Subject: Current transformer for our distribution boards

We build low voltage switchboards and need a window-type current transformer, 250/5 A, to feed ammeters and energy meters. We fit about 50,000 a year. It is a commodity item, so cost weighs heavily: think of a cheap product.

The ratings are 0.72 kV, 50 Hz and a 3 kV insulation test for one minute. We need class 0.5 at 3 VA, class 1 at 6 VA and class 3 at 9 VA, to IEC 61869-2. It must carry 300 A continuously and survive 15 kA for one second, 37.5 kA peak. To protect the meter, it must stop following the primary at five times rated current or earlier with 3 VA connected. Keep at least 8 mm of air between live primary metal and bare secondary metal.

The conductor is a 40 x 10 or 30 x 20 mm bar, flat or upright, or a cable up to 32 mm thick. We thread it through while building the board. The transformer must mount in three ways: snapped by hand, without rattle, onto a 35 mm EN 60715 rail with 1 mm lips; on a plate with four M4 screws on a 60 x 60 mm pattern; or held on the bar alone.

Phases lie side by side at 80 mm centres, so 80 mm is the limit across the bars. Along the bar we have 80 mm, and in height 125 mm with everything fitted. As it may hang on the bar, we want no more than 300 g complete.

Meter wires are 1 to 6 mm². Our fitters use a 0.8 x 4 mm screwdriver and tighten to 1.2 N·m. They must be able to short the secondary before removing a meter, without loosening its wires. The terminals need IP20 and a closure that the utility can seal with wire, with the connections still visible. The boards stand indoors, at -25 to +50 °C.

# The design

## What 250/5 A and 9 VA demand

The conductor through the window is one turn, so the secondary has 50. The winding must drive its own resistance as well as the meter's. At 3 VA the meter is 3/5² = 0.12 Ω; with 0.04 Ω of copper, 5 A needs 0.8 V. The hard case is 9 VA at 300 A: 6 A x 0.40 Ω = 2.4 V.

Flux density is V/(4.44 x f x turns x area). Allowing 1.7 T at 2.4 V gives 2.4/(4.44 x 50 x 50 x 1.7) = 127 mm² of iron; the core gets 128 mm². At 3 VA that iron runs at 0.56 T.

The mechanical cases are 1.2 N·m on each terminal screw, the thrust of whatever grips the bar, and snapping on and off the rail.

## Building outwards from the conductor

The window is a stepped cross with a 32.8 mm bore, and its largest slots are 40.8 x 10.8 mm at the faces. The corners of those slots set the smallest ring. Wrapped round a 1.3 mm tunnel wall, the ring has a 46.2 mm bore and a 66.3 mm outside, which gives a case 70 mm wide.

| Choice | Alternative | Why it loses |
|---|---|---|
| Uncut ring core | Split core | Two gaps of only 0.05 mm need 0.56 T/µ₀ x 0.1 mm = 45 A peak, 32 A rms. Against 250 A that is about 7° of phase error; class 0.5 allows 0.5° |
| Core 4.75 mm thick, 28 mm wide | Thick, short core filling an 80 mm case | The magnetic path grows from 177 to 192 mm, and with it the error. No depth is saved, as a 35 mm rail with its hooks and springs takes about 50 mm anyway |
| Five 0.63 mm strands | One 1.4 mm wire | Ratio can be trimmed only by whole turns, 2 % each. One strand in five gives 0.4 % |
| Two halves, seam across the middle | Deep cup with a lid | The solder tags sit midway along the 50 mm depth, so they would lie 25 mm down in the cup, hard to reach with a soldering iron |
| Dry ring on foam | Potted ring | About 100 cm³ of resin adds some 150 g |
| Terminals on top | Terminals on the side | 70 + 15 = 85 mm, over the 80 mm phase pitch |

## Ring: accuracy and insulation

The core is 51.5 mm in bore, 61 mm outside and 28 mm wide. Two caps with 0.8 mm walls keep the wire off the steel. The copper section is 5 x 0.312 = 1.56 mm², or 3.2 A/mm² at 5 A.

Class 0.5 leaves 1.25 of 250 ampere-turns for ratio error. One strand therefore stops a turn early: the mean is 49.8 turns, which lifts the output by 0.4 % against the core's loss.

Three plies of polyester tape cover the winding. They are a second barrier behind the tunnel's weld.

## Holding on: rail, plate or bar

**Rail.** Fixed hooks on the front half reach 2.1 mm under one lip, and ramped catches on the rear half reach 1.2 mm under the other. Two tapered beams moulded into the front half push the rail into the catches. The recess is 34.1 mm when free, so rails of 34.7 to 35.3 mm bend the beams by 0.6 to 1.2 mm. A steel clip would add a piece.

**Plate.** Four feet have open 4.8 mm slots for the M4 screws.

**Bar.** A 4.2 x 45 mm thread-forming screw stands in a lug outside each face and presses the bar onto the opposite step. At 0.5 N·m it pushes with at most 0.5/(0.2 x 0.0042) = 600 N; two ribs behind the lug carry this to tunnel and deck. The length lets the point reach the floor of the flat slot, so thin 40 mm bars can be clamped flat. The window is narrowest at the faces, so the bar bears on the end walls and not on the weld.

The screw is as live as the bar and stands up to 29 mm above the lug, where the fitter's hand comes close when he puts in the link with the bar carrying current. A soft silicone cap, 30 mm long, therefore grips the head and covers the shank down to 1 mm above the lug, whichever bar is clamped. The fitter pulls it off to turn the screw and pushes it back afterwards.

## Terminals that a meter can be taken off safely

Each pole is one brass strip with two clamps, front and rear. The meter uses one; a shorting link goes in the other.

A screw tip bearing on the wire would cut fine strands, so a steel plate presses it. The plate is forked on the screw's neck, rises with it, and is delivered 4.2 mm open. A 6 mm² solid wire is 2.8 mm thick.

At 1.2 N·m the screw pulls with about 1.2/(0.2 x 0.004) = 1,500 N. The plate's heel is 4.1 mm behind the screw and the wire about 4.9 mm in front, so the wire gets 1,500 x 4.1/9.0 = 680 N. Thread play aside, the gap beside the plate is at most 1.05 mm, less than a 1 mm² wire at 1.13 mm. The plate's upturned flanges close the entry above it.

The 7 mm screw head cannot leave through the 5 mm slot in the roof. A clear cover snaps over the housing. A tab stands through it with an eye for the sealing wire.

## Materials and processes at 50,000 a year

| Piece | Material | Process | What it asks of the shape |
|---|---|---|---|
| Case halves | PC V0 | Injection moulding along the window | 0.5° draft, slots open along the draw, a slide for the lug hole |
| Core | Grain-oriented electrical steel | Strip wound, spot-welded, annealed | Plain ring |
| Core caps | PA6 V0 | Injection moulding | Thin even wall, rounded edges for the wire |
| Winding | Enamelled copper | Ring shuttle | Free bore |
| Pads | Foam | Die cutting | Flat ring |
| Terminal strips | Brass C260, tinned | Progressive die, collars tapped | One thickness, reliefs at the bends |
| Clamp plates | Steel C45, hardened, zinc plated | Progressive die | One thickness, open fork |
| Terminal screws | Steel 23MnB4, class 10.9, zinc plated | Cold heading, rolling | Head no more than about twice the wire |
| Cover, seal tab | Clear PC V0 | Injection moulding | Draft; slides for the cover's tongues |
| Label | Polyester film | Die cutting | Flat |

Bought parts are the two bar screws, their silicone caps, the 15 mm polyester tape and the sleeves on the winding ends.

## Closing the case over the ring

1. Cap the core, wind it, check the ratio and tape it. Stick on the pads.
2. Fork the plates on their screws and start these in the strips.
3. Lay the ring and then both poles in the rear half. Solder the winding ends to the tags, which stand free at the open seam.
4. Add the front half and weld ultrasonically. A lip and rebate run round tunnel, body and terminal housing.
5. Test insulation and accuracy. Fit seal tab, label, cover, bar screws and their caps.

## Check against the brief

| Target | Verdict |
|---|---|
| 80 mm across the bars | Met: 70 mm |
| 80 mm along the bar | Met: 69 mm over the feet |
| 125 mm high | Met: 111 mm to the top of the bar screw's cap |
| 300 g complete | **Missed**: about 360 g. The core is 128 mm² x 177 mm x 7.65 g/cm³ = 173 g |
| Classes 0.5, 1 and 3 | To be tested |
| Stops following by 5 times rated current | Met by calculation: iron full at 2.0 T gives 2.84 V; over 0.16 Ω that is 17.8 A, about 3.6 times. To be confirmed by test |
| 300 A continuous, -25 to +50 °C | To be tested; the copper loses 6² x 0.04 = 1.4 W |
| 15 kA for 1 s, 37.5 kA peak | To be tested |
| 3 kV for one minute | To be tested |
| 8 mm in air | Met: over 11 mm from bar screw head to terminal metal. A bare link across the rear would pass within 6 mm of that head, so the link must be insulated wire; it isn't in the model |
| Bars and cable | Met: 0.8 mm play at the faces |
| Held on the bar alone | Reach met for both bars, flat and upright; lasting grip to be tested |
| Rail | Sizes met; hand force, and hold after long heat, to be tested |
| M4 on 60 x 60 mm | Met: the 4.8 mm slots are 60 mm apart across the bar and run in past the 60 mm pitch along it |
| Wires 1 to 6 mm², 0.8 x 4 mm blade | Met for 6 mm² and the blade; a 1 mm² wire is only 0.08 mm thicker than the widest gap beside the plate, before thread play, and M4 play (6H/6g) can add about 0.11 mm. The fork's end must come nearer the screw's neck, which isn't in the model yet; then to be tested |
| 1.2 N·m | To be tested; the brass strip is expected to bow above about 1.5 N·m |
| Shorting with the meter connected | Met: two clamps a pole |
| IP20, visible, sealable | Visible and sealable: met. IP20: no terminal opening admits a 12.5 mm probe, but access with the test finger is to be tested |
| Low cost | Not costed; pieces, tools and assembly at 50,000 a year have to be priced before release |

The mass is my trade for 9 VA. Taking 50 g out of the core would leave 91 mm² and ask for 2.4 T, which the steel cannot give. Question to the buyer: is 360 g acceptable, or can the 9 VA rating go? With 6 VA as the highest, 6 A x 0.28 Ω = 1.68 V asks those 91 mm² for only 1.7 T, though classes 0.5 and 1 would have to be tested on the smaller core, and the whole weighed: the turns would be 16 mm shorter and save 11 g of copper, and 360 - 50 - 11 = 299 g only just makes 300 g.

Other weak spots remain. A 20 x 5 mm bar can be clamped only upright. The caps on the live bar screws protect the fitter only if he pushes them back after clamping. That stays open until a cap can stay on while the screw is turned, say with a hole for the screwdriver, which the model doesn't show. The model that follows doesn't have a smaller core, and it can't be released until the buyer has answered on the mass. There is no gasket. The terminals have no spring washer and rely on thread friction; whether they stay tight through heat cycles and vibration must be tested before release, as a loose one opens the secondary. An open secondary still makes dangerous voltage peaks, so the link must go in first.

design.py (build123d, millimetres) builds the pieces and their assembly, and ends with product, the parts list, where each made piece names the folder of its shop programs. Its other words: bodies: what moves as one, the first standing still; joins: how the copies of a body hold; joints: a tree, each at 0 in the pose drawn; after: joints that move first; holds_by: the pair that keeps a setting, or hand, or load; flexible: thin and springy; stops: copies that meet at the end of a range; followers: pushed along until they touch; order: each copy with the way it comes from, and how far; show: about six seconds of the product at work; comes_out: pulls right out; pushed: stays until it is moved on; in_place: wound, tied or threaded where it sits; limbs: a latch, tab or flap that bends as part of its piece; yearly: how many are made in a year; spec: the ratings, loads, sizes and flows of such a product; turn: leaves its place by turning; harnesses: wires and cables with their ends, holds and runs, cut to length.

FILE: design.py
"""Window-type low voltage current transformer, 250/5 A, 0.72 kV, class 0.5 at 3 VA."""
from math import radians, sqrt, tan

from build123d import *


# Case: each half is drawn from the seam (y = 0) to its face (-y)
WIDTH, HEIGHT, FACE = 70, 96, 25
BASE_Z, SHOULDER_Z, DECK_Z, DECK_X = 4.3, 66, 81, 27.2
SHOULDER_R, EDGE_R, PLAY = 3, 0.8, 0.2
WALL, TUNNEL_WALL, LOADED_WALL, RIB, DRAFT = 1.5, 1.3, 2, 1.1, 0.5
SLOPE = tan(radians(DRAFT))
LIP, LIP_H, LIP_PLAY = 0.6, 1.2, 0.15  # step joint, welded ultrasonically
RIDGE_H, RIDGE_ANGLE = 0.3, 60  # energy director on the lip
RIM_Y = RIDGE_H / 2  # the halves are drawn as set up for welding; the ridge melts and the seam closes by RIDGE_H
MARK_X, MARK_Z, MARK_D, MARK_LINE, MARK_H = 27.5, 53, 8.5, 0.6, 0.2
# CT window for bars 40 x 10 and 30 x 20, flat or upright, or a cable of 32. It is narrowest at the faces, so that a clamped
# bar bears on the end walls and clears the weld.
AXIS_Z, BARS, CABLE_D, BAR_PLAY = 41, ((40, 10), (30, 20)), 32, 0.8
# Lug of the bar screw
LUG_X, LUG_Z, LUG_ANGLE, LUG_R, LUG_HOLE = 14.5, (68.5, 80), 40, 9, 3.6
LUG_PIN = (LUG_HOLE / 2 - 0.1, LUG_HOLE / 2 + 0.1)  # radii of the tapered pilot hole for a 4.2 screw for plastics
HOLLOW_X, HOLLOW_R, HOLLOW_H = 5.2, 2.6, 6.8
STRUT_X = (4.3, 5.6)  # two ribs behind the lug carry the screw's thrust to tunnel and deck
# Terminal housing
HOUSE_X, HOUSE_Y, HOUSE_R, VALLEY_X, VALLEY_Z, BEVEL = 25, 20, 1.2, 8.4, 92, 1.7
ENTRY_X, ENTRY_Z, FUNNEL = (16.7, 22.1), (82, 89.3), 12
PANEL_X, PANEL_Z, PANEL_DEEP = (5.1, 15.1), (82.6, 88.7), 0.4
DRIVER_SLOT = 5
NOTCH_X, NOTCH_Z, NOTCH_Y = 3.2, 87, 14.5
VEE_X, VEE_W, VEE_Z, VENT_W, VEE_Y = 6, 4, 90, 1.4, 13
SNAP_Y, SNAP_Z, SNAP_R, SNAP_RECESS, PRY_Y, PRY_Z = 4.3, 84.1, 0.8, 0.2, 2.5, 79.9
INNER_Y = HOUSE_Y - WALL - PANEL_DEEP
SOCKET_X, SOCKET_Y = 2.95, 6.5  # the seal tab's socket, behind the notch
# Feet: open slots for M4 screws on 60 x 60
FOOT_X, FOOT_Y, FOOT_H, FIX_PITCH, FIX_SLOT = 25.2, 34.5, 4.5, 60, 4.8
# DIN foot for the EN 60715 top-hat rail, 35 wide over lips of 1. Two spring beams press the rail under the rear catches,
# and up a wedge in them against the floor: 14 N as it sits, 33 N to free it.
RAIL_W, RAIL_T, RAIL_SLOT, FLOOR_Z, SEAT_Y, ARCH_Z, LEAD_IN = 35, 1, 1.2, 3.1, 13, 4, 0.5
HOOK_ROOT, HOOK_TIP, CATCH_ROOT, CATCH_TIP, CATCH_RAMP, CATCH_LAND = 19.5, 15, 18.6, 17, 2.3, 0.3
WEDGE, LEDGE_Z = 0.6, FLOOR_Z - RAIL_SLOT
RAIL_Y = CATCH_ROOT - WEDGE + RAIL_SLOT - RAIL_T  # the rail's rear edge
BEAM_X, BEAM_Z = 2.3, (0.5, 3.3)
BEAM_ROOT, BEAM_TIP, PRELOAD, BEAM_TRAVEL = 4.7, 2.1, 0.9, 2.7  # the catches are free after 2.1
NOSE_W, NOSE_Y = 2.4, RAIL_W + RIDGE_H - RAIL_Y - PRELOAD  # the beams' noses, drawn free

# Wound ring: 50 turns give 5 A at 250 A; 0.04 ohm, 128 mm2 of iron; at 50 Hz 0.6 T with 3 VA, 1.7 T with 9 VA at 120 %
CORE_ID, CORE_OD, CORE_W = 51.5, 61, 28
CAP_T, CAP_PLAY, CAP_SKIRT = 0.8, 0.25, 3
TURNS, STRANDS, WIRE_D = 50, 5, 0.63  # one strand skips the last turn: +0.4 % against the core's error
LAYER, TAPE_T, TAPE_W = 1.4, 0.18, 15  # three plies of tape all round, each good for the 3 kV test by itself
LEAD_X, LEAD_Y, LEAD_D = 3, 12, 2.4  # where start and finish come out from under the tape
CAP_IN, CAP_OUT = CORE_ID / 2 - CAP_PLAY - CAP_T, CORE_OD / 2 + CAP_PLAY + CAP_T
COIL_R, COIL_Y = CAP_OUT + LAYER, CORE_W / 2 + CAP_T + LAYER
BORE_R, RING_Y = CAP_IN - LAYER - TAPE_T, COIL_Y + TAPE_T
PAD_ID, PAD_OD, PAD_T, PAD_SQUEEZE = 47, 64, 5, 1.5

# Terminals for 1 to 6 mm2, two a pole, delivered open. The wire lies on the strip between the screw and an upturned cheek.
# A captive plate on the screw's neck lifts with it, shuts flat on the strip, and on a wire tilts onto its heel.
SCREW_X, SCREW_Y, OPENING = 14.5, 11.5, 4.2
SCREW_D, SCREW_PITCH, NECK_D, NECK_L, RUN_OUT = 4, 0.7, 3.1, 1.65, 0.3
HEAD_D, HEAD_H, HEAD_CONE, HEAD_SLOT = 7, 3.5, 1.95, (4.3, 0.9, 1.5)  # closed slot for a 0.8 x 4 blade, which passes the roof
THREAD_END, PILOT_L = 8.2, 2  # the thread runs out before the plate meets the roof; the pilot stays in the hole
STRIP_X, STRIP_Z, STRIP_L, STRIP_T, STRIP_BEND, STRIP_R = (-4.5, 8.7), 82.2, 35.6, 1.5, 1.2, 1.5
CHEEK_Y, CHEEK_H, COLLAR_H = 4.5, 12, 1.5  # the cheeks reach the roof, which holds the strip down
TAG_X, TAG_W, TAG_H, SOLDER_Z, SOLDER_D = 5.7, 5, 9.2, 6.7, 2
PLATE_X, PLATE_L, PLATE_T, PLATE_BEND, FORK_W, FORK_END = (-4.1, 6.6), 12, 1.2, 1.8, 3.4, 2  # the fork's end keeps the toe at the cheek
GUARD_X, GUARD_H, GUARD_R = (-1, 7.1), 5.8, 0.8  # the guards shut the entry over the plate
GROOVE, GROOVE_X, GROOVE_PITCH = (2.4, 0.8, 0.2), 4.5, 2.7
POCKET_X, POCKET_Y, POCKET_Z, POCKET_WALL, POCKET_SLOT = 9.8, 4, STRIP_Z - STRIP_T, 1.6, 6.2
PLATE_Z = STRIP_Z + OPENING
SCREW_Z = PLATE_Z + NECK_L
BAR_SCREW_D, BAR_SCREW_L, BAR_SCREW_PITCH, BAR_SCREW_Y, BAR_SCREW_Z = 4.2, 45, 1.89, 29.5, 91
SCREW_CAP_D, SCREW_CAP_T, SCREW_CAP_L = 8, 1, 30  # bore, wall and length; it hides the live screw on every bar

# Cover, seal tab, label
COVER_T, COVER_H, PIP_D = 1.3, 14.9, 3
ARCH_PITCH, ARCH_W, ARCH_H, ARCH_R = 17.3, 9.5, 11, 1.5
TONGUE_W, TONGUE_H, SLIT = 14, 13.5, 1.5
TAB_W, TAB_T, TAB_H, TAB_EYE = 5.6, 2, 16, 2.2
PRONG_T, PRONG_H, BARB, BARB_L = 1.3, 3.3, 0.45, 2  # two barbed prongs snap through the socket
LABEL_W, LABEL_Z, LABEL_H, LABEL_T, LABEL_R = 30, 6, 61, 0.1, 2  # drawn flat; its top edge follows the shoulder


def drawn(profile, start, end, angle=DRAFT):
    """A profile in x and z, run from one distance off the seam to another, tapering on the way."""
    plane, solids = Plane.XZ.offset(start), []
    for face in profile.faces():
        with BuildPart() as prism:
            extrude(plane * face, end - start, dir=plane.z_dir)
            draft(prism.faces() - prism.faces().filter_by(Axis.Y), plane, angle if end > start else -angle)
        solids += prism.solids()
    return Part(solids)


def symmetric(*right):
    """The outline through these points and their mirror images."""
    with BuildSketch() as outline:
        Polygon(*right, *[(-x, z) for x, z in reversed(right)], align=None)
    return outline.sketch


def pair(xs, zs, radius=0):
    """A rectangle between two x and two z, and its mirror image."""
    with BuildSketch() as both:
        with Locations((sum(xs) / 2, sum(zs) / 2), (-sum(xs) / 2, sum(zs) / 2)):
            Rectangle(xs[1] - xs[0], zs[1] - zs[0])
        if radius:
            fillet(both.vertices(), radius)
    return both.sketch


def body_outline(inset=0, bottom=BASE_Z):
    with BuildSketch() as outline:
        add(symmetric((WIDTH / 2, bottom), (WIDTH / 2, SHOULDER_Z), (DECK_X, DECK_Z)))
        if inset:
            offset(amount=-inset)
            fillet(outline.vertices().group_by(Axis.Y)[0], EDGE_R)
        fillet(outline.vertices().group_by(Axis.Y)[-2], SHOULDER_R - inset)
    return outline.sketch


def house_outline(inset=0):
    with BuildSketch() as outline:
        add(symmetric((HOUSE_X, DECK_Z - WALL - 2 * inset), (HOUSE_X, HEIGHT), (VALLEY_X + BEVEL, HEIGHT),
                      (VALLEY_X, HEIGHT - BEVEL), (VALLEY_X, VALLEY_Z)))
        if inset:
            offset(amount=-inset, kind=Kind.INTERSECTION)
        else:
            fillet(outline.vertices().filter_by_position(Axis.Y, VALLEY_Z + 1, HEIGHT + 1), HOUSE_R)
    return outline.sketch


def ring_room():
    """The inside of the body; its deck is thicker under the pry notches, which stay blind."""
    return body_outline(WALL) - pair((HOUSE_X - WALL, WIDTH), (PRY_Z - TUNNEL_WALL, HEIGHT))


def window(grow=0):
    """The stepped window at the seam, where it is widest, or a line round it."""
    extra = BAR_PLAY + 2 * (grow + FACE * SLOPE)
    with BuildSketch() as outline:
        with Locations((0, AXIS_Z)):
            for wide, thick in BARS:
                for turn in (0, 90):
                    Rectangle(wide + extra, thick + extra, rotation=turn)
        if grow:
            fillet(outline.vertices().sort_by_distance((0, AXIS_Z))[-8 * len(BARS):], grow)
        with Locations((0, AXIS_Z)):
            Circle((CABLE_D + extra) / 2)
    return outline.sketch


def step_joint(width):
    """The lip's bands: round the tunnel, and all round the body and the terminal housing."""
    inside = ring_room() + house_outline(WALL)
    with BuildSketch() as bands:
        offset(inside, width, kind=Kind.INTERSECTION)
        add(inside, mode=Mode.SUBTRACT)
        add(window(TUNNEL_WALL))
        add(window(TUNNEL_WALL - width), mode=Mode.SUBTRACT)
    return bands.sketch


def room():
    """The inside of a half, before its ribs."""
    with BuildPart() as inside:
        add(drawn(ring_room(), 0, FACE - WALL))
        add(drawn(window(TUNNEL_WALL), 0, FACE, -DRAFT), mode=Mode.SUBTRACT)
        fillet(inside.faces().sort_by(Axis.Y)[0].edges(), WALL / 3)
        add(drawn(house_outline(WALL), 0, INNER_Y))
        coring = pair((0, HOLLOW_X - WALL), (LUG_Z[0] + LOADED_WALL, LUG_Z[1] - LOADED_WALL), EDGE_R)
        add(drawn(coring, FACE - WALL, BAR_SCREW_Y - LUG_HOLE / 2 - LOADED_WALL))  # behind the lug
    return inside.part


def pry_notches():
    return drawn(pair((HOUSE_X, DECK_X + WALL), (PRY_Z, DECK_Z + 1)), 0, PRY_Y)


def snap_recesses():
    return drawn(pair((HOUSE_X - SNAP_RECESS, HOUSE_X + 1), (DECK_Z, SNAP_Z - 1.5 * SNAP_R)), 0, SNAP_Y)


def seal_notch():
    """The notch between the terminals, and the socket under the roof behind it."""
    notch = drawn(pair((0, NOTCH_X), (NOTCH_Z - PLAY / 2, HEIGHT)), NOTCH_Y, FACE, -DRAFT)
    return notch + drawn(pair((0, SOCKET_X), (NOTCH_Z, NOTCH_Z + PRONG_H + PLAY / 2)), SOCKET_Y, NOTCH_Y, -DRAFT)


def lug():
    """A rounded gusset with a pilot hole, cored from both sides."""
    middle, height, reach = sum(LUG_Z) / 2, LUG_Z[1] - LUG_Z[0], LUG_X * tan(radians(LUG_ANGLE))
    with BuildPart() as part:
        with BuildSketch(Plane.XY.offset(LUG_Z[0])) as plan:
            Polygon((LUG_X, -FACE), (-LUG_X, -FACE), (0, -FACE - reach), align=None)
            fillet(plan.vertices().sort_by(Axis.Y)[0], LUG_R)
        extrude(amount=height, dir=(0, 0, 1))
        draft(part.faces().filter_by(Axis.Z), Plane.XZ.offset(FACE), DRAFT)
        with BuildSketch(mode=Mode.PRIVATE) as hollows:
            with BuildLine():
                x = HOLLOW_X + HOLLOW_R
                sides = Polyline((x, middle - HOLLOW_R), (LUG_X + 1, middle - HOLLOW_H / 2),
                                 (LUG_X + 1, middle + HOLLOW_H / 2), (x, middle + HOLLOW_R))
                ThreePointArc(sides @ 1, (HOLLOW_X, middle), sides @ 0)
            make_face()
            mirror(about=Plane.YZ)
        add(drawn(hollows.sketch, FACE, FACE + reach, -DRAFT), mode=Mode.SUBTRACT)
        with Locations((0, -BAR_SCREW_Y, middle)):
            Cone(*LUG_PIN, height, mode=Mode.SUBTRACT)
    return part.part


def feet(*jaw):
    """Two forked feet. Their heels take the rail's lip; the jaw runs, in y and z, from the slot's root to the sole."""
    root, (tip, land), heel = jaw[0][0], jaw[-2], jaw[-1][0]
    with BuildPart() as part:
        add(drawn(pair((FOOT_X, WIDTH / 2), (-heel * SLOPE, FOOT_H)), 0, FOOT_Y))
        add(drawn(pair((0, FOOT_X + 2 * FACE * SLOPE), (-1, FOOT_H + 1)), 0, FACE), mode=Mode.SUBTRACT)
        with BuildSketch():
            with Locations((FIX_PITCH / 2, -FOOT_Y), (-FIX_PITCH / 2, -FOOT_Y)):
                SlotCenterToCenter(2 * FOOT_Y - FIX_PITCH + 1, FIX_SLOT, rotation=90)
        extrude(amount=FOOT_H, mode=Mode.SUBTRACT)
        fillet(part.edges().filter_by(Axis.Z, tolerance=1).group_by(Axis.Y)[0], LEAD_IN)
        with BuildSketch(Plane.YZ):
            Polygon((0, -1), (0, ARCH_Z), (-SEAT_Y, FLOOR_Z + (root - SEAT_Y) * SLOPE), (-root, FLOOR_Z),
                    *[(-y, z) for y, z in jaw[:-1]], (-heel - (heel - tip) / land, -1), align=None)
        extrude(amount=WIDTH, both=True, mode=Mode.SUBTRACT)
    return part.part


def case_half(*jaw):
    """All that the two halves share."""
    inside = room()
    with BuildPart() as half:
        # Shell, terminal housing and window tunnel
        add(drawn(body_outline(bottom=0), 0, FACE))
        fillet(half.faces().sort_by(Axis.Y)[0].edges(), EDGE_R)
        add(drawn(pair((0, WIDTH), (-1, BASE_Z)), 0, FACE), mode=Mode.SUBTRACT)
        with BuildPart() as house:
            add(drawn(house_outline(), 0, HOUSE_Y))
            rim = house.faces().sort_by(Axis.Y)[0].edges()
            fillet([edge for edge in rim if abs(edge.center().X) > 1], EDGE_R)
        add(lug())
        add(inside, mode=Mode.SUBTRACT)
        add(drawn(window(), 0, FACE), mode=Mode.SUBTRACT)
        add(feet(*jaw))
        # Four ribs on the tunnel seat the taped ring
        with BuildSketch(mode=Mode.PRIVATE) as seats:
            with Locations((0, AXIS_Z)), PolarLocations(BORE_R - CORE_W / 2 * SLOPE, 4):
                Rectangle(WALL, RIB, align=(Align.MAX, Align.CENTER))
            fillet(seats.vertices(), RIB / 3)
        add(drawn(seats.sketch, POCKET_Y, FACE - WALL, -DRAFT))
        # A ring rib presses the pad on the winding; the lug's struts cross it
        rib_y = RING_Y + PAD_T - PAD_SQUEEZE
        with BuildSketch(mode=Mode.PRIVATE) as rib:
            with Locations((0, AXIS_Z)):
                Circle((PAD_ID + PAD_OD) / 4 + RIB / 2)
                Circle((PAD_ID + PAD_OD) / 4 - RIB / 2, mode=Mode.SUBTRACT)
        add(drawn(rib.sketch, rib_y, FACE - WALL, -2 * DRAFT))
        add(inside & drawn(pair(STRUT_X, (AXIS_Z, DECK_Z)), rib_y, FACE, -DRAFT))
        # Terminal pockets: a slotted shelf under the strip and a guide wall beside it, flared at their mouth
        bay = pair((POCKET_X, WIDTH), (POCKET_Z, HEIGHT))
        pocket = pair((POCKET_X - POCKET_WALL, HOUSE_X - WALL / 2), (POCKET_Z - POCKET_WALL, VALLEY_Z - WALL / 2)) - bay
        pocket -= pair((SCREW_X - POCKET_SLOT / 2, SCREW_X + POCKET_SLOT / 2), (0, HEIGHT))
        add((inside & drawn(pocket, FACE - WALL, POCKET_Y)) - drawn(bay, POCKET_Y + WALL, 0, -FUNNEL))
        # Pry notches, wire entries, marking panels and screwdriver slots
        add(pry_notches(), mode=Mode.SUBTRACT)
        add(drawn(pair(ENTRY_X, ENTRY_Z), HOUSE_Y, INNER_Y, FUNNEL), mode=Mode.SUBTRACT)
        add(drawn(pair(PANEL_X, PANEL_Z, EDGE_R), HOUSE_Y, HOUSE_Y - PANEL_DEEP), mode=Mode.SUBTRACT)
        with BuildSketch(Plane.XY.offset(HEIGHT)):
            with Locations((SCREW_X, -HOUSE_Y), (-SCREW_X, -HOUSE_Y)):
                SlotCenterToCenter(2 * (HOUSE_Y - SCREW_Y), DRIVER_SLOT, rotation=90)
        extrude(amount=-WALL - INNER_Y * SLOPE, mode=Mode.SUBTRACT)
        # Seat of the seal tab, and a vee with a vent on each side of it
        add(drawn(pair((0, NOTCH_X + TUNNEL_WALL), (NOTCH_Z - TUNNEL_WALL, VALLEY_Z - WALL / 2)), INNER_Y, SOCKET_Y))
        add(seal_notch(), mode=Mode.SUBTRACT)
        with BuildSketch(mode=Mode.PRIVATE) as vees:
            with Locations((VEE_X, 0), (-VEE_X, 0)):
                add(symmetric((VENT_W / 2, VEE_Z), (VENT_W / 2, VEE_Z + 1), (VEE_W / 2, VALLEY_Z)))
        add(drawn(vees.sketch, VEE_Y, HOUSE_Y, -DRAFT), mode=Mode.SUBTRACT)
        # Snap ribs for the cover, with a 45 degree flank below so that it pulls off, and the rings of the polarity marks
        with BuildSketch(mode=Mode.PRIVATE) as ribs:
            with Locations((HOUSE_X, SNAP_Z), (-HOUSE_X, SNAP_Z)):
                Circle(SNAP_R)
                Rectangle(SNAP_R, SNAP_R, rotation=-135, align=Align.MIN)
        add(drawn(ribs.sketch, 0, SNAP_Y))
        with BuildSketch(Plane.XZ.offset(FACE)):
            with Locations((MARK_X, MARK_Z), (-MARK_X, MARK_Z)):
                Circle(MARK_D / 2)
                Circle(MARK_D / 2 - MARK_LINE, mode=Mode.SUBTRACT)
        extrude(amount=MARK_H)
        split(bisect_by=Plane.XZ.offset(RIM_Y))
    return half.part


def make_front_half():
    heel = HOOK_TIP + LEAD_IN
    with BuildPart() as half:
        add(case_half((HOOK_ROOT, LEDGE_Z), (heel, LEDGE_Z - (HOOK_ROOT - heel) * SLOPE), (HOOK_TIP, LEDGE_Z - LEAD_IN),
                      (HOOK_TIP, LEAD_IN), (heel, 0)))
        add(snap_recesses(), mode=Mode.SUBTRACT)
        extrude(Plane.XZ.offset(RIM_Y) * step_joint(LIP), RIM_Y + LIP_H - RIDGE_H, dir=(0, 1, 0))
        add(drawn(step_joint(LIP), RIDGE_H - LIP_H, -LIP_H, RIDGE_ANGLE / 2))
        # Two tapered spring beams, whose noses keep the rail under the rear catches
        with BuildSketch(mode=Mode.PRIVATE) as plan:
            Polygon((BEAM_X, -FACE), (FOOT_X + 1, -FACE), (FOOT_X + 1, -HOOK_ROOT), (FOOT_X - 1, BEAM_ROOT - FACE),
                    (BEAM_X + NOSE_W, BEAM_TIP - FACE), (BEAM_X + NOSE_W - PLAY, -NOSE_Y), (BEAM_X + PLAY, -NOSE_Y), align=None)
            mirror(about=Plane.YZ)
        add(extrude(plan.sketch, BASE_Z, dir=(0, 0, 1), mode=Mode.PRIVATE) & drawn(pair((0, WIDTH), BEAM_Z), FACE, SEAT_Y))
        # Stops in the hooks end the beams' travel
        add(drawn(pair((FOOT_X + 2 * WALL, WIDTH / 2 - WALL), (1, BASE_Z)), HOOK_ROOT, NOSE_Y + BEAM_TRAVEL))
    return half.part


def make_rear_half():
    with BuildPart() as half:
        # Its face repeats the lug, entries and marks
        add(case_half((CATCH_ROOT, LEDGE_Z + WEDGE), (CATCH_ROOT - WEDGE, LEDGE_Z), (CATCH_TIP, LEDGE_Z),
                      (CATCH_TIP, LEDGE_Z - CATCH_LAND), (CATCH_TIP + CATCH_RAMP, 0)))
        extrude(Plane.XZ * step_joint(LIP + LIP_PLAY), LIP_H, dir=(0, -1, 0), mode=Mode.SUBTRACT)
        coring = pair((FOOT_X + 2 * WALL, WIDTH / 2 - 2 * WALL), (LEDGE_Z, FLOOR_Z))  # in the heels
        add(drawn(coring, CATCH_ROOT - WEDGE, FACE - WALL), mode=Mode.SUBTRACT)
    return half.part


def ring(bore, outside, width):
    with BuildPart() as part:
        Cylinder(outside / 2, width)
        Hole(bore / 2)
    return part.part


def make_core():
    return ring(CORE_ID, CORE_OD, CORE_W)


def make_core_cap():
    """A channel ring over the core's end, which lies on z = 0; it keeps the wire off the steel."""
    with BuildPart() as cap:
        with BuildSketch(Plane.XZ) as section:
            with Locations(((CAP_IN + CAP_OUT) / 2, -CAP_SKIRT)):
                Rectangle(CAP_OUT - CAP_IN, CAP_SKIRT + CAP_T, align=(Align.CENTER, Align.MIN))
                fillet(section.vertices().group_by(Axis.Y)[-1], CAP_T)
                Rectangle(CAP_OUT - CAP_IN - 2 * CAP_T, CAP_SKIRT, align=(Align.CENTER, Align.MIN), mode=Mode.SUBTRACT)
        revolve(axis=Axis.Z)
    return cap.part


def wound(under, thick):
    """A layer all round the capped core, over what lies under it; the winding's two ends come out at the top."""
    with BuildPart() as layer:
        with BuildSketch(Plane.XZ):
            with Locations(((CAP_IN + CAP_OUT) / 2, 0)):
                for over, mode in ((under + thick, Mode.ADD), (under, Mode.SUBTRACT)):
                    RectangleRounded(CAP_OUT - CAP_IN + 2 * over, CORE_W + 2 * (CAP_T + over), CAP_T + over, mode=mode)
        revolve(axis=Axis.Z)
        with BuildSketch(Plane.XZ.offset(LAYER - CORE_OD / 2)):
            with Locations((LEAD_X, LEAD_Y), (-LEAD_X, LEAD_Y)):
                Circle(LEAD_D / 2)
        extrude(amount=-COIL_R, mode=Mode.SUBTRACT)
    return layer.part


def make_winding():
    """Enamelled strands, two deep in the bore, spread evenly round the ring."""
    return wound(0, LAYER)


def make_tape():
    """Lapped through the bore: a second barrier behind the tunnel's weld. It binds the turns and both ends."""
    return wound(LAYER, TAPE_T)


def make_pad():
    return ring(PAD_ID, PAD_OD, PAD_T)


def bent(start, corner, end, thick, radius):
    """The section of a sheet that runs level from start to its outer corner, and there turns up or down to end."""
    (x, z), rise = corner, thick if end > corner[1] else -thick
    with BuildSketch() as section:
        Polygon((start, z), corner, (x, end), (x - thick, end), (x - thick, z + rise), (start, z + rise), align=None)
        fillet(section.vertices().sort_by_distance((x - thick, z + rise))[0], radius)
        fillet(section.vertices().sort_by_distance(corner)[0], radius + thick)
    return section.sketch


def make_terminal_strip():
    """One pole, its top on z = 0: two tapped collars, two cheeks, and between these a solder tag for the winding's end."""
    waist, relief = TAG_X - STRIP_T - STRIP_BEND, CHEEK_Y - TAG_W / 2
    with BuildPart() as strip:
        extrude(Plane.XZ * bent(STRIP_X[0], (STRIP_X[1], -STRIP_T), CHEEK_H, STRIP_T, STRIP_BEND), STRIP_L / 2, both=True)
        with BuildSketch():
            with Locations((waist, 0)):
                Rectangle(STRIP_L, 2 * CHEEK_Y, align=(Align.MIN, Align.CENTER))
                with GridLocations(0, TAG_W + relief, 1, 2):
                    Circle(relief / 2)
        extrude(amount=CHEEK_H, both=True, mode=Mode.SUBTRACT)
        extrude(Plane.XZ * bent(0, (TAG_X, 0), -TAG_H, STRIP_T, STRIP_BEND), TAG_W / 2, both=True)
        across = strip.edges().filter_by(Axis.X).group_by(Axis.Z)
        fillet(across[0] + across[-1] + strip.edges().filter_by(Axis.Z).group_by(Axis.X)[0], STRIP_R)
        with Locations((0, 0, -STRIP_T)), GridLocations(0, 2 * SCREW_Y, 1, 2):
            Cylinder((SCREW_D + STRIP_T) / 2, COLLAR_H, align=(Align.CENTER, Align.CENTER, Align.MAX))
            Hole(SCREW_D / 2)  # tapped M4
        with Locations(Location((TAG_X, 0, -SOLDER_Z), (0, 90, 0))):
            Hole(SOLDER_D / 2, STRIP_T)
    return strip.part


def make_clamp_plate():
    """A forked channel, its jaw on z = 0. The flanges stiffen it, guard the entry, and keep it level along the strip's cheek."""
    (heel, toe), bend = PLATE_X, PLATE_T + PLATE_BEND
    with BuildPart() as plate:
        extrude(Plane.YZ * bent(0, (PLATE_L / 2, 0), GUARD_H, PLATE_T, PLATE_BEND), PLATE_L, both=True)
        mirror(about=Plane.XZ)
        with BuildSketch(Plane.XZ) as side:
            Polygon((heel, 0), (toe, 0), (toe, bend), (GUARD_X[1], GUARD_H), (GUARD_X[0], GUARD_H), (heel, bend), align=None)
            fillet(side.vertices().group_by(Axis.Y)[-1], GUARD_R)
        extrude(amount=PLATE_L, both=True, mode=Mode.INTERSECT)
        with BuildSketch():
            with Locations((heel, 0)):
                SlotOverall(2 * (FORK_END - heel), FORK_W)
        extrude(amount=PLATE_T, mode=Mode.SUBTRACT)
        with Locations((GROOVE_X, 0)), GridLocations(0, GROOVE_PITCH, 1, 2):  # coined across the wire
            Box(*GROOVE, align=(Align.CENTER, Align.CENTER, Align.MIN), mode=Mode.SUBTRACT)
    return plate.part


def make_terminal_screw():
    """An M4 screw with a plain pilot, a rolled neck for the plate's fork, and a cone under its head on which the plate tilts."""
    with BuildPart() as screw:
        with BuildSketch(Plane.XZ) as section:
            Polygon((0, HEAD_H), (0, -THREAD_END - PILOT_L), (NECK_D / 2, -THREAD_END - PILOT_L), (NECK_D / 2, -THREAD_END),
                    (SCREW_D / 2, RUN_OUT - THREAD_END), (SCREW_D / 2, -NECK_L - RUN_OUT), (SCREW_D / 2 - RUN_OUT, -NECK_L),
                    (NECK_D / 2, -NECK_L), (NECK_D / 2, 0), (HEAD_D / 2, HEAD_CONE), (HEAD_D / 2, HEAD_H), align=None)
            fillet(section.vertices().sort_by_distance((HEAD_D / 2, HEAD_H))[0], LEAD_IN)
        revolve(axis=Axis.Z)
        with Locations((0, 0, HEAD_H)):
            Box(*HEAD_SLOT, align=(Align.CENTER, Align.CENTER, Align.MAX), mode=Mode.SUBTRACT)
    return screw.part


def make_bar_screw(point=3.4, tip_d=0.8, head_d=8, head_h=3.5, rim_h=1.7, crown_d=5):
    with BuildPart() as screw:
        with BuildSketch(Plane.XZ):
            with BuildLine():
                body = Polyline((crown_d / 2, head_h), (0, head_h), (0, -BAR_SCREW_L), (tip_d / 2, -BAR_SCREW_L),
                                (BAR_SCREW_D / 2, point - BAR_SCREW_L), (BAR_SCREW_D / 2, 0), (head_d / 2, 0), (head_d / 2, rim_h))
                TangentArc(body @ 1, body @ 0, tangent=(0, 1))
            make_face()
        revolve(axis=Axis.Z)
        with BuildSketch(Plane.XY.offset(head_h)):
            Rectangle(BAR_SCREW_D, 1)
            Rectangle(1, BAR_SCREW_D)
        extrude(amount=-head_h / 2, mode=Mode.SUBTRACT)
    return screw.part


def make_screw_cap():
    """A soft cap that grips the bar screw's head; its rim is z = 0."""
    upward = (Align.CENTER, Align.CENTER, Align.MIN)
    with BuildPart() as cap:
        Cylinder(SCREW_CAP_D / 2 + SCREW_CAP_T, SCREW_CAP_L, align=upward)
        Cylinder(SCREW_CAP_D / 2, SCREW_CAP_L - SCREW_CAP_T, align=upward, mode=Mode.SUBTRACT)
    return cap.part


def cover_form(wall=0):
    """The cover's inside or, with its wall, its outside."""
    with BuildPart() as form:
        with BuildSketch():
            RectangleRounded(2 * (HOUSE_X + PLAY + wall), 2 * (HOUSE_Y + PLAY + wall), EDGE_R + wall)
        extrude(amount=COVER_H + wall)
        draft(form.faces() - form.faces().filter_by(Axis.Z), Plane.XY.offset(COVER_H / 2), DRAFT)
        fillet(form.edges().group_by(Axis.Z)[-1], LEAD_IN + wall)
    return form.part


def make_cover():
    """A clear cap with three arches at front and rear, and a snap tongue at each end; its rim is z = 0."""
    with BuildPart() as cover:
        add(cover_form(COVER_T))
        add(cover_form(), mode=Mode.SUBTRACT)
        chamfer(cover.faces().sort_by(Axis.Z)[0].inner_wires()[0].edges(), LEAD_IN)
        with BuildSketch(Plane.XZ) as arches:
            with GridLocations(ARCH_PITCH, 0, 3, 1):
                Trapezoid(ARCH_W + 2 * SLOPE * (ARCH_H - ARCH_W / 2), ARCH_H - ARCH_W / 2, 90 - DRAFT, align=(Align.CENTER, Align.MIN))
                with Locations((0, ARCH_H - ARCH_W / 2)):
                    Circle(ARCH_W / 2)
            Rectangle(WIDTH, 1, align=(Align.CENTER, Align.MAX))
            fillet(arches.vertices().group_by(Axis.Y)[1].filter_by_position(Axis.X, -HOUSE_X, HOUSE_X), ARCH_R)
        extrude(amount=WIDTH, both=True, mode=Mode.SUBTRACT)
        with BuildSketch(Plane.YZ):
            with GridLocations(TONGUE_W + SLIT, 0, 2, 1):
                SlotOverall(2 * TONGUE_H, SLIT, rotation=90)
            with Locations((0, SNAP_Z + COVER_H - HEIGHT)):
                Rectangle(2 * (SNAP_Y + 2 * PLAY), 2 * (SNAP_R + PLAY))
        extrude(amount=WIDTH, both=True, mode=Mode.SUBTRACT)
        with Locations((0, 0, COVER_H + COVER_T)):
            Cylinder(PIP_D / 2, 2 * MARK_H)
            with GridLocations(0, 2 * NOTCH_Y + TAB_T, 1, 2):  # it takes the seal tab either way round
                Box(TAB_W + 2 * PLAY, TAB_T + 2 * PLAY, 2 * COVER_T, mode=Mode.SUBTRACT)
    return cover.part


def make_seal_tab():
    """It stands through the cover; a sealing wire through its eye keeps the cover on."""
    side, reach = TAB_W / 2, NOTCH_Y - SOCKET_Y + PLAY
    with BuildPart() as tab:
        with BuildSketch(Plane.XZ) as face:
            Rectangle(TAB_W, TAB_H, align=(Align.CENTER, Align.MIN))
            fillet(face.vertices().group_by(Axis.Y)[-1], TAB_T)
            with Locations((0, TAB_H - TAB_W / 2)):
                Circle(TAB_EYE / 2, mode=Mode.SUBTRACT)
        extrude(amount=TAB_T)
        with BuildSketch(mode=Mode.PRIVATE) as prongs:
            Polygon((side - PRONG_T, 0), (side, 0), (side + reach * SLOPE, reach), (SOCKET_X + BARB, reach), (SOCKET_X + BARB, reach + LEAD_IN),
                    (side - PLAY, reach + BARB_L), (side - RIB, reach + BARB_L), align=None)
            mirror(about=Plane.YZ)
        add(extrude(prongs.sketch, TAB_H, dir=(0, 0, 1), mode=Mode.PRIVATE) & drawn(pair((0, TAB_W), (0, PRONG_H)), 0, -TAB_H))
    return tab.part


def make_label():
    with BuildPart() as label:
        with BuildSketch():
            RectangleRounded(LABEL_H, LABEL_W, LABEL_R)
        extrude(amount=LABEL_T)
    return label.part


CLAMPS = [(-SCREW_X, -SCREW_Y), (-SCREW_X, SCREW_Y), (SCREW_X, -SCREW_Y), (SCREW_X, SCREW_Y)]

if __name__ == "__main__":
    cap, pad, strip, plate = make_core_cap(), make_pad(), make_terminal_strip(), make_clamp_plate()
    terminal_screw, bar_screw, screw_cap = make_terminal_screw(), make_bar_screw(), make_screw_cap()
    forward, backward = Location((0, 0, AXIS_Z), (90, 0, 0)), Location((0, 0, AXIS_Z), (-90, 0, 0))
    assembly = Compound(children=[
        Location() * make_front_half(),  # Front half-1
        Rot(0, 0, 180) * make_rear_half(),  # Rear half-1
        forward * make_core(),  # Core-1
        *[way * Pos(0, 0, CORE_W / 2) * cap for way in (forward, backward)],  # Core cap
        forward * make_winding(),  # Winding-1
        forward * make_tape(),  # Tape-1
        *[way * Pos(0, 0, RING_Y + PAD_T / 2) * pad for way in (forward, backward)],  # Pad
        *[Rot(0, 0, turn) * Pos(SCREW_X, 0, STRIP_Z) * strip for turn in (180, 0)],  # Terminal strip
        *[Pos(x, y, PLATE_Z) * Rot(0, 0, 180 * (x < 0)) * plate for x, y in CLAMPS],  # Clamp plate
        *[Pos(x, y, SCREW_Z) * terminal_screw for x, y in CLAMPS],  # Terminal screw
        *[Pos(0, y, BAR_SCREW_Z) * bar_screw for y in (-BAR_SCREW_Y, BAR_SCREW_Y)],  # Bar screw
        *[Pos(0, y, DECK_Z) * screw_cap for y in (-BAR_SCREW_Y, BAR_SCREW_Y)],  # Screw cap
        Pos(0, -NOTCH_Y, NOTCH_Z) * make_seal_tab(),  # Seal tab-1
        Pos(0, 0, HEIGHT - COVER_H) * make_cover(),  # Cover-1
        Location((WIDTH / 2, 0, LABEL_Z + LABEL_H / 2), (0, 90, 0)) * make_label(),  # Label-1
    ])

BLUE = "#3f7cba plastic"
UP, DOWN, FRONT = [0, 0, 1], [0, 0, -1], [0, -1, 0]
FOUR, SIDES, HALVES = (1, 2, 3, 4), {1: -1, 2: 1}, {1: "Front half-1", 2: "Rear half-1"}
TONGUE_BEND, BEAM_BEND = 5, 7
UNCLIPPED = {f"tongue {n}": TONGUE_BEND for n in SIDES}
CAP_LIFT = 50  # clear of a bar screw that is right out of its lug
UNCAPPED = {f"screw cap {n}": CAP_LIFT for n in SIDES}
# A clamp runs from its toe in the cheek's bend, less than a strand above the strip, to its guard under the roof
TOE_Z = STRIP_BEND - sqrt(STRIP_BEND ** 2 - (PLATE_X[1] + STRIP_BEND + STRIP_T - STRIP_X[1]) ** 2)
DROP, LIFT = OPENING - TOE_Z, HEIGHT - WALL - (SCREW_Y + PLATE_L / 2) * SLOPE - GUARD_H - PLATE_Z
SHUT, OPEN = (360 * way / SCREW_PITCH for way in (PLATE_T - NECK_L - DROP, LIFT))
ROCK = [-2, 22]
M4 = {"d": SCREW_D, "pitch": SCREW_PITCH}
# Turns of a bar screw: out of the lug, its point on an upright bar, on a flat bar, and its head seated
OUT, ON_UPRIGHT, ON_FLAT, SEATED = (360 * (BAR_SCREW_Z - BAR_SCREW_L - point) / BAR_SCREW_PITCH for point in (
    LUG_Z[1], *(AXIS_Z + (size - BAR_PLAY) / 2 for size in BARS[0]), LUG_Z[1] - BAR_SCREW_L))
LEAD_Z = AXIS_Z + sqrt(COIL_R ** 2 - LEAD_X ** 2)
product = {
    "name": "Low voltage current transformer 250/5 A",
    "yearly": 50000,
    "pieces": {
        "Front half": {"folder": "front_half", "material": "PC V0", "finish": BLUE},
        "Rear half": {"folder": "rear_half", "material": "PC V0", "finish": BLUE},
        "Core": {"folder": "core", "material": "grain-oriented electrical steel", "finish": "steel"},  # high-permeability grade
        "Core cap": {"folder": "core_cap", "material": "PA6 V0", "finish": "white plastic"},
        "Winding": {"folder": "winding", "material": "copper winding", "finish": "copper"},
        "Tape": {"bought": f"adhesive polyester tape {TAPE_W} x 0.06, 5 kV, lapped two thirds", "material": "polyester film",
                 "finish": "yellow plastic", "flexible": True},
        "Pad": {"folder": "pad", "material": "foam", "finish": "dark grey foam"},
        "Terminal strip": {"folder": "terminal_strip", "material": "brass C260", "finish": "tin",
                           "threads": [{**M4, "male": False, "from": [0, y, 0], "to": [0, y, -STRIP_T - COLLAR_H]} for y in (-SCREW_Y, SCREW_Y)]},
        "Clamp plate": {"folder": "clamp_plate", "material": "steel C45", "finish": "zinc steel"},
        "Terminal screw": {"folder": "terminal_screw", "material": "bolt steel 23MnB4", "finish": "zinc steel",
                           "threads": [{**M4, "male": True, "from": [0, 0, -NECK_L - RUN_OUT], "to": [0, 0, RUN_OUT - THREAD_END]}]},
        "Bar screw": {"bought": f"TAPPING {BAR_SCREW_D}x{BAR_SCREW_L}"},
        "Screw cap": {"bought": f"silicone cap {SCREW_CAP_D} x {SCREW_CAP_L}", "material": "silicone", "finish": "yellow plastic"},
        "Seal tab": {"folder": "seal_tab", "material": "PC V0", "finish": "clear"},
        "Cover": {"folder": "cover", "material": "PC V0", "finish": "clear"},
        "Label": {"folder": "label", "material": "polyester film", "finish": "#d5d8de plastic"},
    },
    "bodies": {
        "case": ["Rear half-1", "Front half-1"],
        "cover": ["Cover-1"],
        **{f"screw {n}": [f"Terminal screw-{n}"] for n in FOUR},
        **{f"clamp {n}": [f"Clamp plate-{n}"] for n in FOUR},
        **{f"bar screw {n}": [f"Bar screw-{n}"] for n in HALVES},
        **{f"screw cap {n}": [f"Screw cap-{n}"] for n in HALVES},
    },
    "joins": [
        ["Front half-1", "Rear half-1", "weld"],
        ["Seal tab-1", "Front half-1", "snap"],
        *[[piece, "Tape-1", "glue"] for piece in ("Winding-1", "Pad-1", "Pad-2")],
        *[["Label-1", half, "glue"] for half in HALVES.values()],
    ],
    "limbs": [
        *[{"name": f"tongue {n}", "of": "Cover-1", "at": [side * (HOUSE_X + 1), 0, HEIGHT - COVER_H + TONGUE_H - 1],
           "box": [[side * HOUSE_X - 3, -(TONGUE_W + SLIT) / 2, -1], [side * HOUSE_X + 3, (TONGUE_W + SLIT) / 2, TONGUE_H - 1]],
           "axis": [0, -side, 0], "range": [0, TONGUE_BEND]} for n, side in SIDES.items()],
        *[{"name": f"rail spring {n}", "of": "Front half-1", "at": [side * (FOOT_X - 0.5), BEAM_ROOT / 2 - FACE, sum(BEAM_Z) / 2],
           "box": [[min(0, side * (FOOT_X - 0.5)), -FACE - 1, 0], [max(0, side * (FOOT_X - 0.5)), -SEAT_Y, BEAM_Z[1] + 0.5]],
           "axis": [0, 0, side], "range": [0, BEAM_BEND]} for n, side in SIDES.items()],
    ],
    "joints": [
        {"name": "cover", "type": "slide", "on": "case", "moves": "cover", "at": [0, 0, HEIGHT], "axis": UP, "range": [0, 30],
         "comes_out": True, "after": UNCLIPPED, "holds_by": "hand"},  # by hand once lifted; seated, its tongues hold it on the ribs
        *[{"name": f"screw {n}", "type": "screw", "on": "case", "moves": f"screw {n}", "at": [x, y, STRIP_Z], "axis": UP,
           "pitch": SCREW_PITCH, "range": [SHUT, OPEN]} for n, (x, y) in zip(FOUR, CLAMPS)],
        *[{"name": f"clamp {n}", "type": "turn-slide", "on": "case", "moves": f"clamp {n}", "at": [x, y, SCREW_Z + HEAD_CONE / 2], "axis": UP,
           "about": [0, -x / SCREW_X, 0], "range": {"slide": [-DROP, LIFT], "turn": ROCK}} for n, (x, y) in zip(FOUR, CLAMPS)],
        *[{"name": f"bar screw {n}", "type": "screw", "on": "case", "moves": f"bar screw {n}", "at": [0, side * BAR_SCREW_Y, LUG_Z[1]],
           "axis": DOWN, "pitch": BAR_SCREW_PITCH, "range": [OUT, SEATED], "comes_out": True, "after": UNCAPPED} for n, side in SIDES.items()],
        *[{"name": f"screw cap {n}", "type": "slide", "on": "case", "moves": f"screw cap {n}", "at": [0, side * BAR_SCREW_Y, DECK_Z + SCREW_CAP_L],
           "axis": UP, "range": [0, CAP_LIFT], "comes_out": True, "holds_by": "hand"}
          for n, side in SIDES.items()],  # by hand once lifted; in place, it grips the screw's head
    ],
    "followers": [{"joint": f"clamp {n}.slide", "between": [f"Clamp plate-{n}", f"Terminal screw-{n}"], "pushed": True} for n in FOUR],
    "stops": [
        *[{"joint": f"clamp {n}.slide", "at": -DROP, "between": [f"Clamp plate-{n}", f"Terminal strip-{(n + 1) // 2}"]} for n in FOUR],
        *[{"joint": f"clamp {n}.slide", "at": LIFT, "between": [f"Clamp plate-{n}", HALVES[2 - n % 2]]}
          for n in FOUR],  # the thread runs out just before; the roof only keeps the loose screw in
        *[{"joint": f"bar screw {n}", "at": SEATED, "between": [f"Bar screw-{n}", half]} for n, half in HALVES.items()],
    ],
    "harnesses": [
        {"name": f"Winding end S{n}", "after": f"@pole {n}",
         "ends": {"coil": {"on": "Winding-1", "by": "lead", "at": [side * LEAD_X, -LEAD_Y, LEAD_Z], "out": [0, 3, 2]},
                  "strip": {"on": f"Terminal strip-{n}", "by": "solder", "out": [-side, 0, 0],
                            "at": [side * (SCREW_X + TAG_X - STRIP_T), 0, STRIP_Z - SOLDER_Z]}},
         "runs": [["coil", 24, "strip"]],
         "wires": [[f"S{n}", "coil.1", "strip.1", f"1.5 mm2 PTFE {colour}", 6]]}
        for (n, side), colour in zip(SIDES.items(), ("red", "black"))],
    "order": [
        {"group": "ring", "steps": [
            {"put": ["Core-1"]},
            *[{"put": [f"Core cap-{n}"], "from": [0, side, 0], "travel": 15} for n, side in SIDES.items()],
            {"put": ["Winding-1"], "in_place": "wound"},
            {"put": ["Tape-1"], "in_place": "wound"},
            *[{"put": [f"Pad-{n}"], "from": [0, side, 0], "travel": 15} for n, side in SIDES.items()]]},
        *[{"group": f"clamp set {n}", "steps": [
            {"put": [f"Terminal screw-{n}"]},
            {"put": [f"Clamp plate-{n}"], "from": [x / SCREW_X, 0, 0], "travel": 12}]} for n, (x, _) in zip(FOUR, CLAMPS)],
        *[{"group": f"pole {n}", "steps": [
            {"put": [f"Terminal strip-{n}"]},
            *[{"put": [f"@clamp set {k}"], "from": UP, "travel": 20} for k in (2 * n - 1, 2 * n)]]} for n in SIDES],
        {"put": ["Rear half-1"]},
        *[{"put": [what], "from": FRONT, "travel": 50} for what in ("@ring", "@pole 1", "@pole 2", "Front half-1", "Seal tab-1")],
        {"put": ["Label-1"], "from": [1, 0, 0], "travel": 10},
        {"put": ["Cover-1"], "from": UP, "travel": 30},
        {"put": ["Bar screw-1", "Bar screw-2"], "from": UP, "travel": 60},
        {"put": ["Screw cap-1", "Screw cap-2"], "from": UP, "travel": CAP_LIFT},
    ],
    "show": [
        {"move": UNCAPPED, "seconds": 0.7},
        {"move": {"bar screw 1": ON_UPRIGHT, "bar screw 2": ON_UPRIGHT}, "seconds": 1},
        {"move": {"bar screw 1": ON_FLAT, "bar screw 2": ON_FLAT}, "seconds": 1.2},
        {"move": {"bar screw 1": 0, "bar screw 2": 0}, "seconds": 0.2},
        {"move": {"screw cap 1": 0, "screw cap 2": 0}, "seconds": 0.7},
        {"move": UNCLIPPED, "seconds": 0.2},
        {"move": {"cover": 30}, "seconds": 0.7},
        *[{"move": {"screw 1": turn, "screw 3": turn}, "seconds": 1.2} for turn in (SHUT, 0)],
        {"move": {"cover": 0}, "seconds": 0.7},
        {"move": {"tongue 1": 0, "tongue 2": 0}, "seconds": 0.2},
    ],
    "spec": {"size": [WIDTH, None, None], "grams": 360, "volts": 720, "amps": 250, "hz": 50, "ka": 15, "watts_lost": 1.3, "ip": 20,
             "loads": [{"joint": "screw 1", "newton_metres": 1.2}, {"joint": "bar screw 1", "newton_metres": 0.5}],
             "mates": [["Front half-1", "CT window 40", [0, -FACE, AXIS_Z], FRONT], ["Front half-1", "DIN foot", [FIX_PITCH / 2, RAIL_Y - RAIL_W / 2, FLOOR_Z], DOWN]]},
}
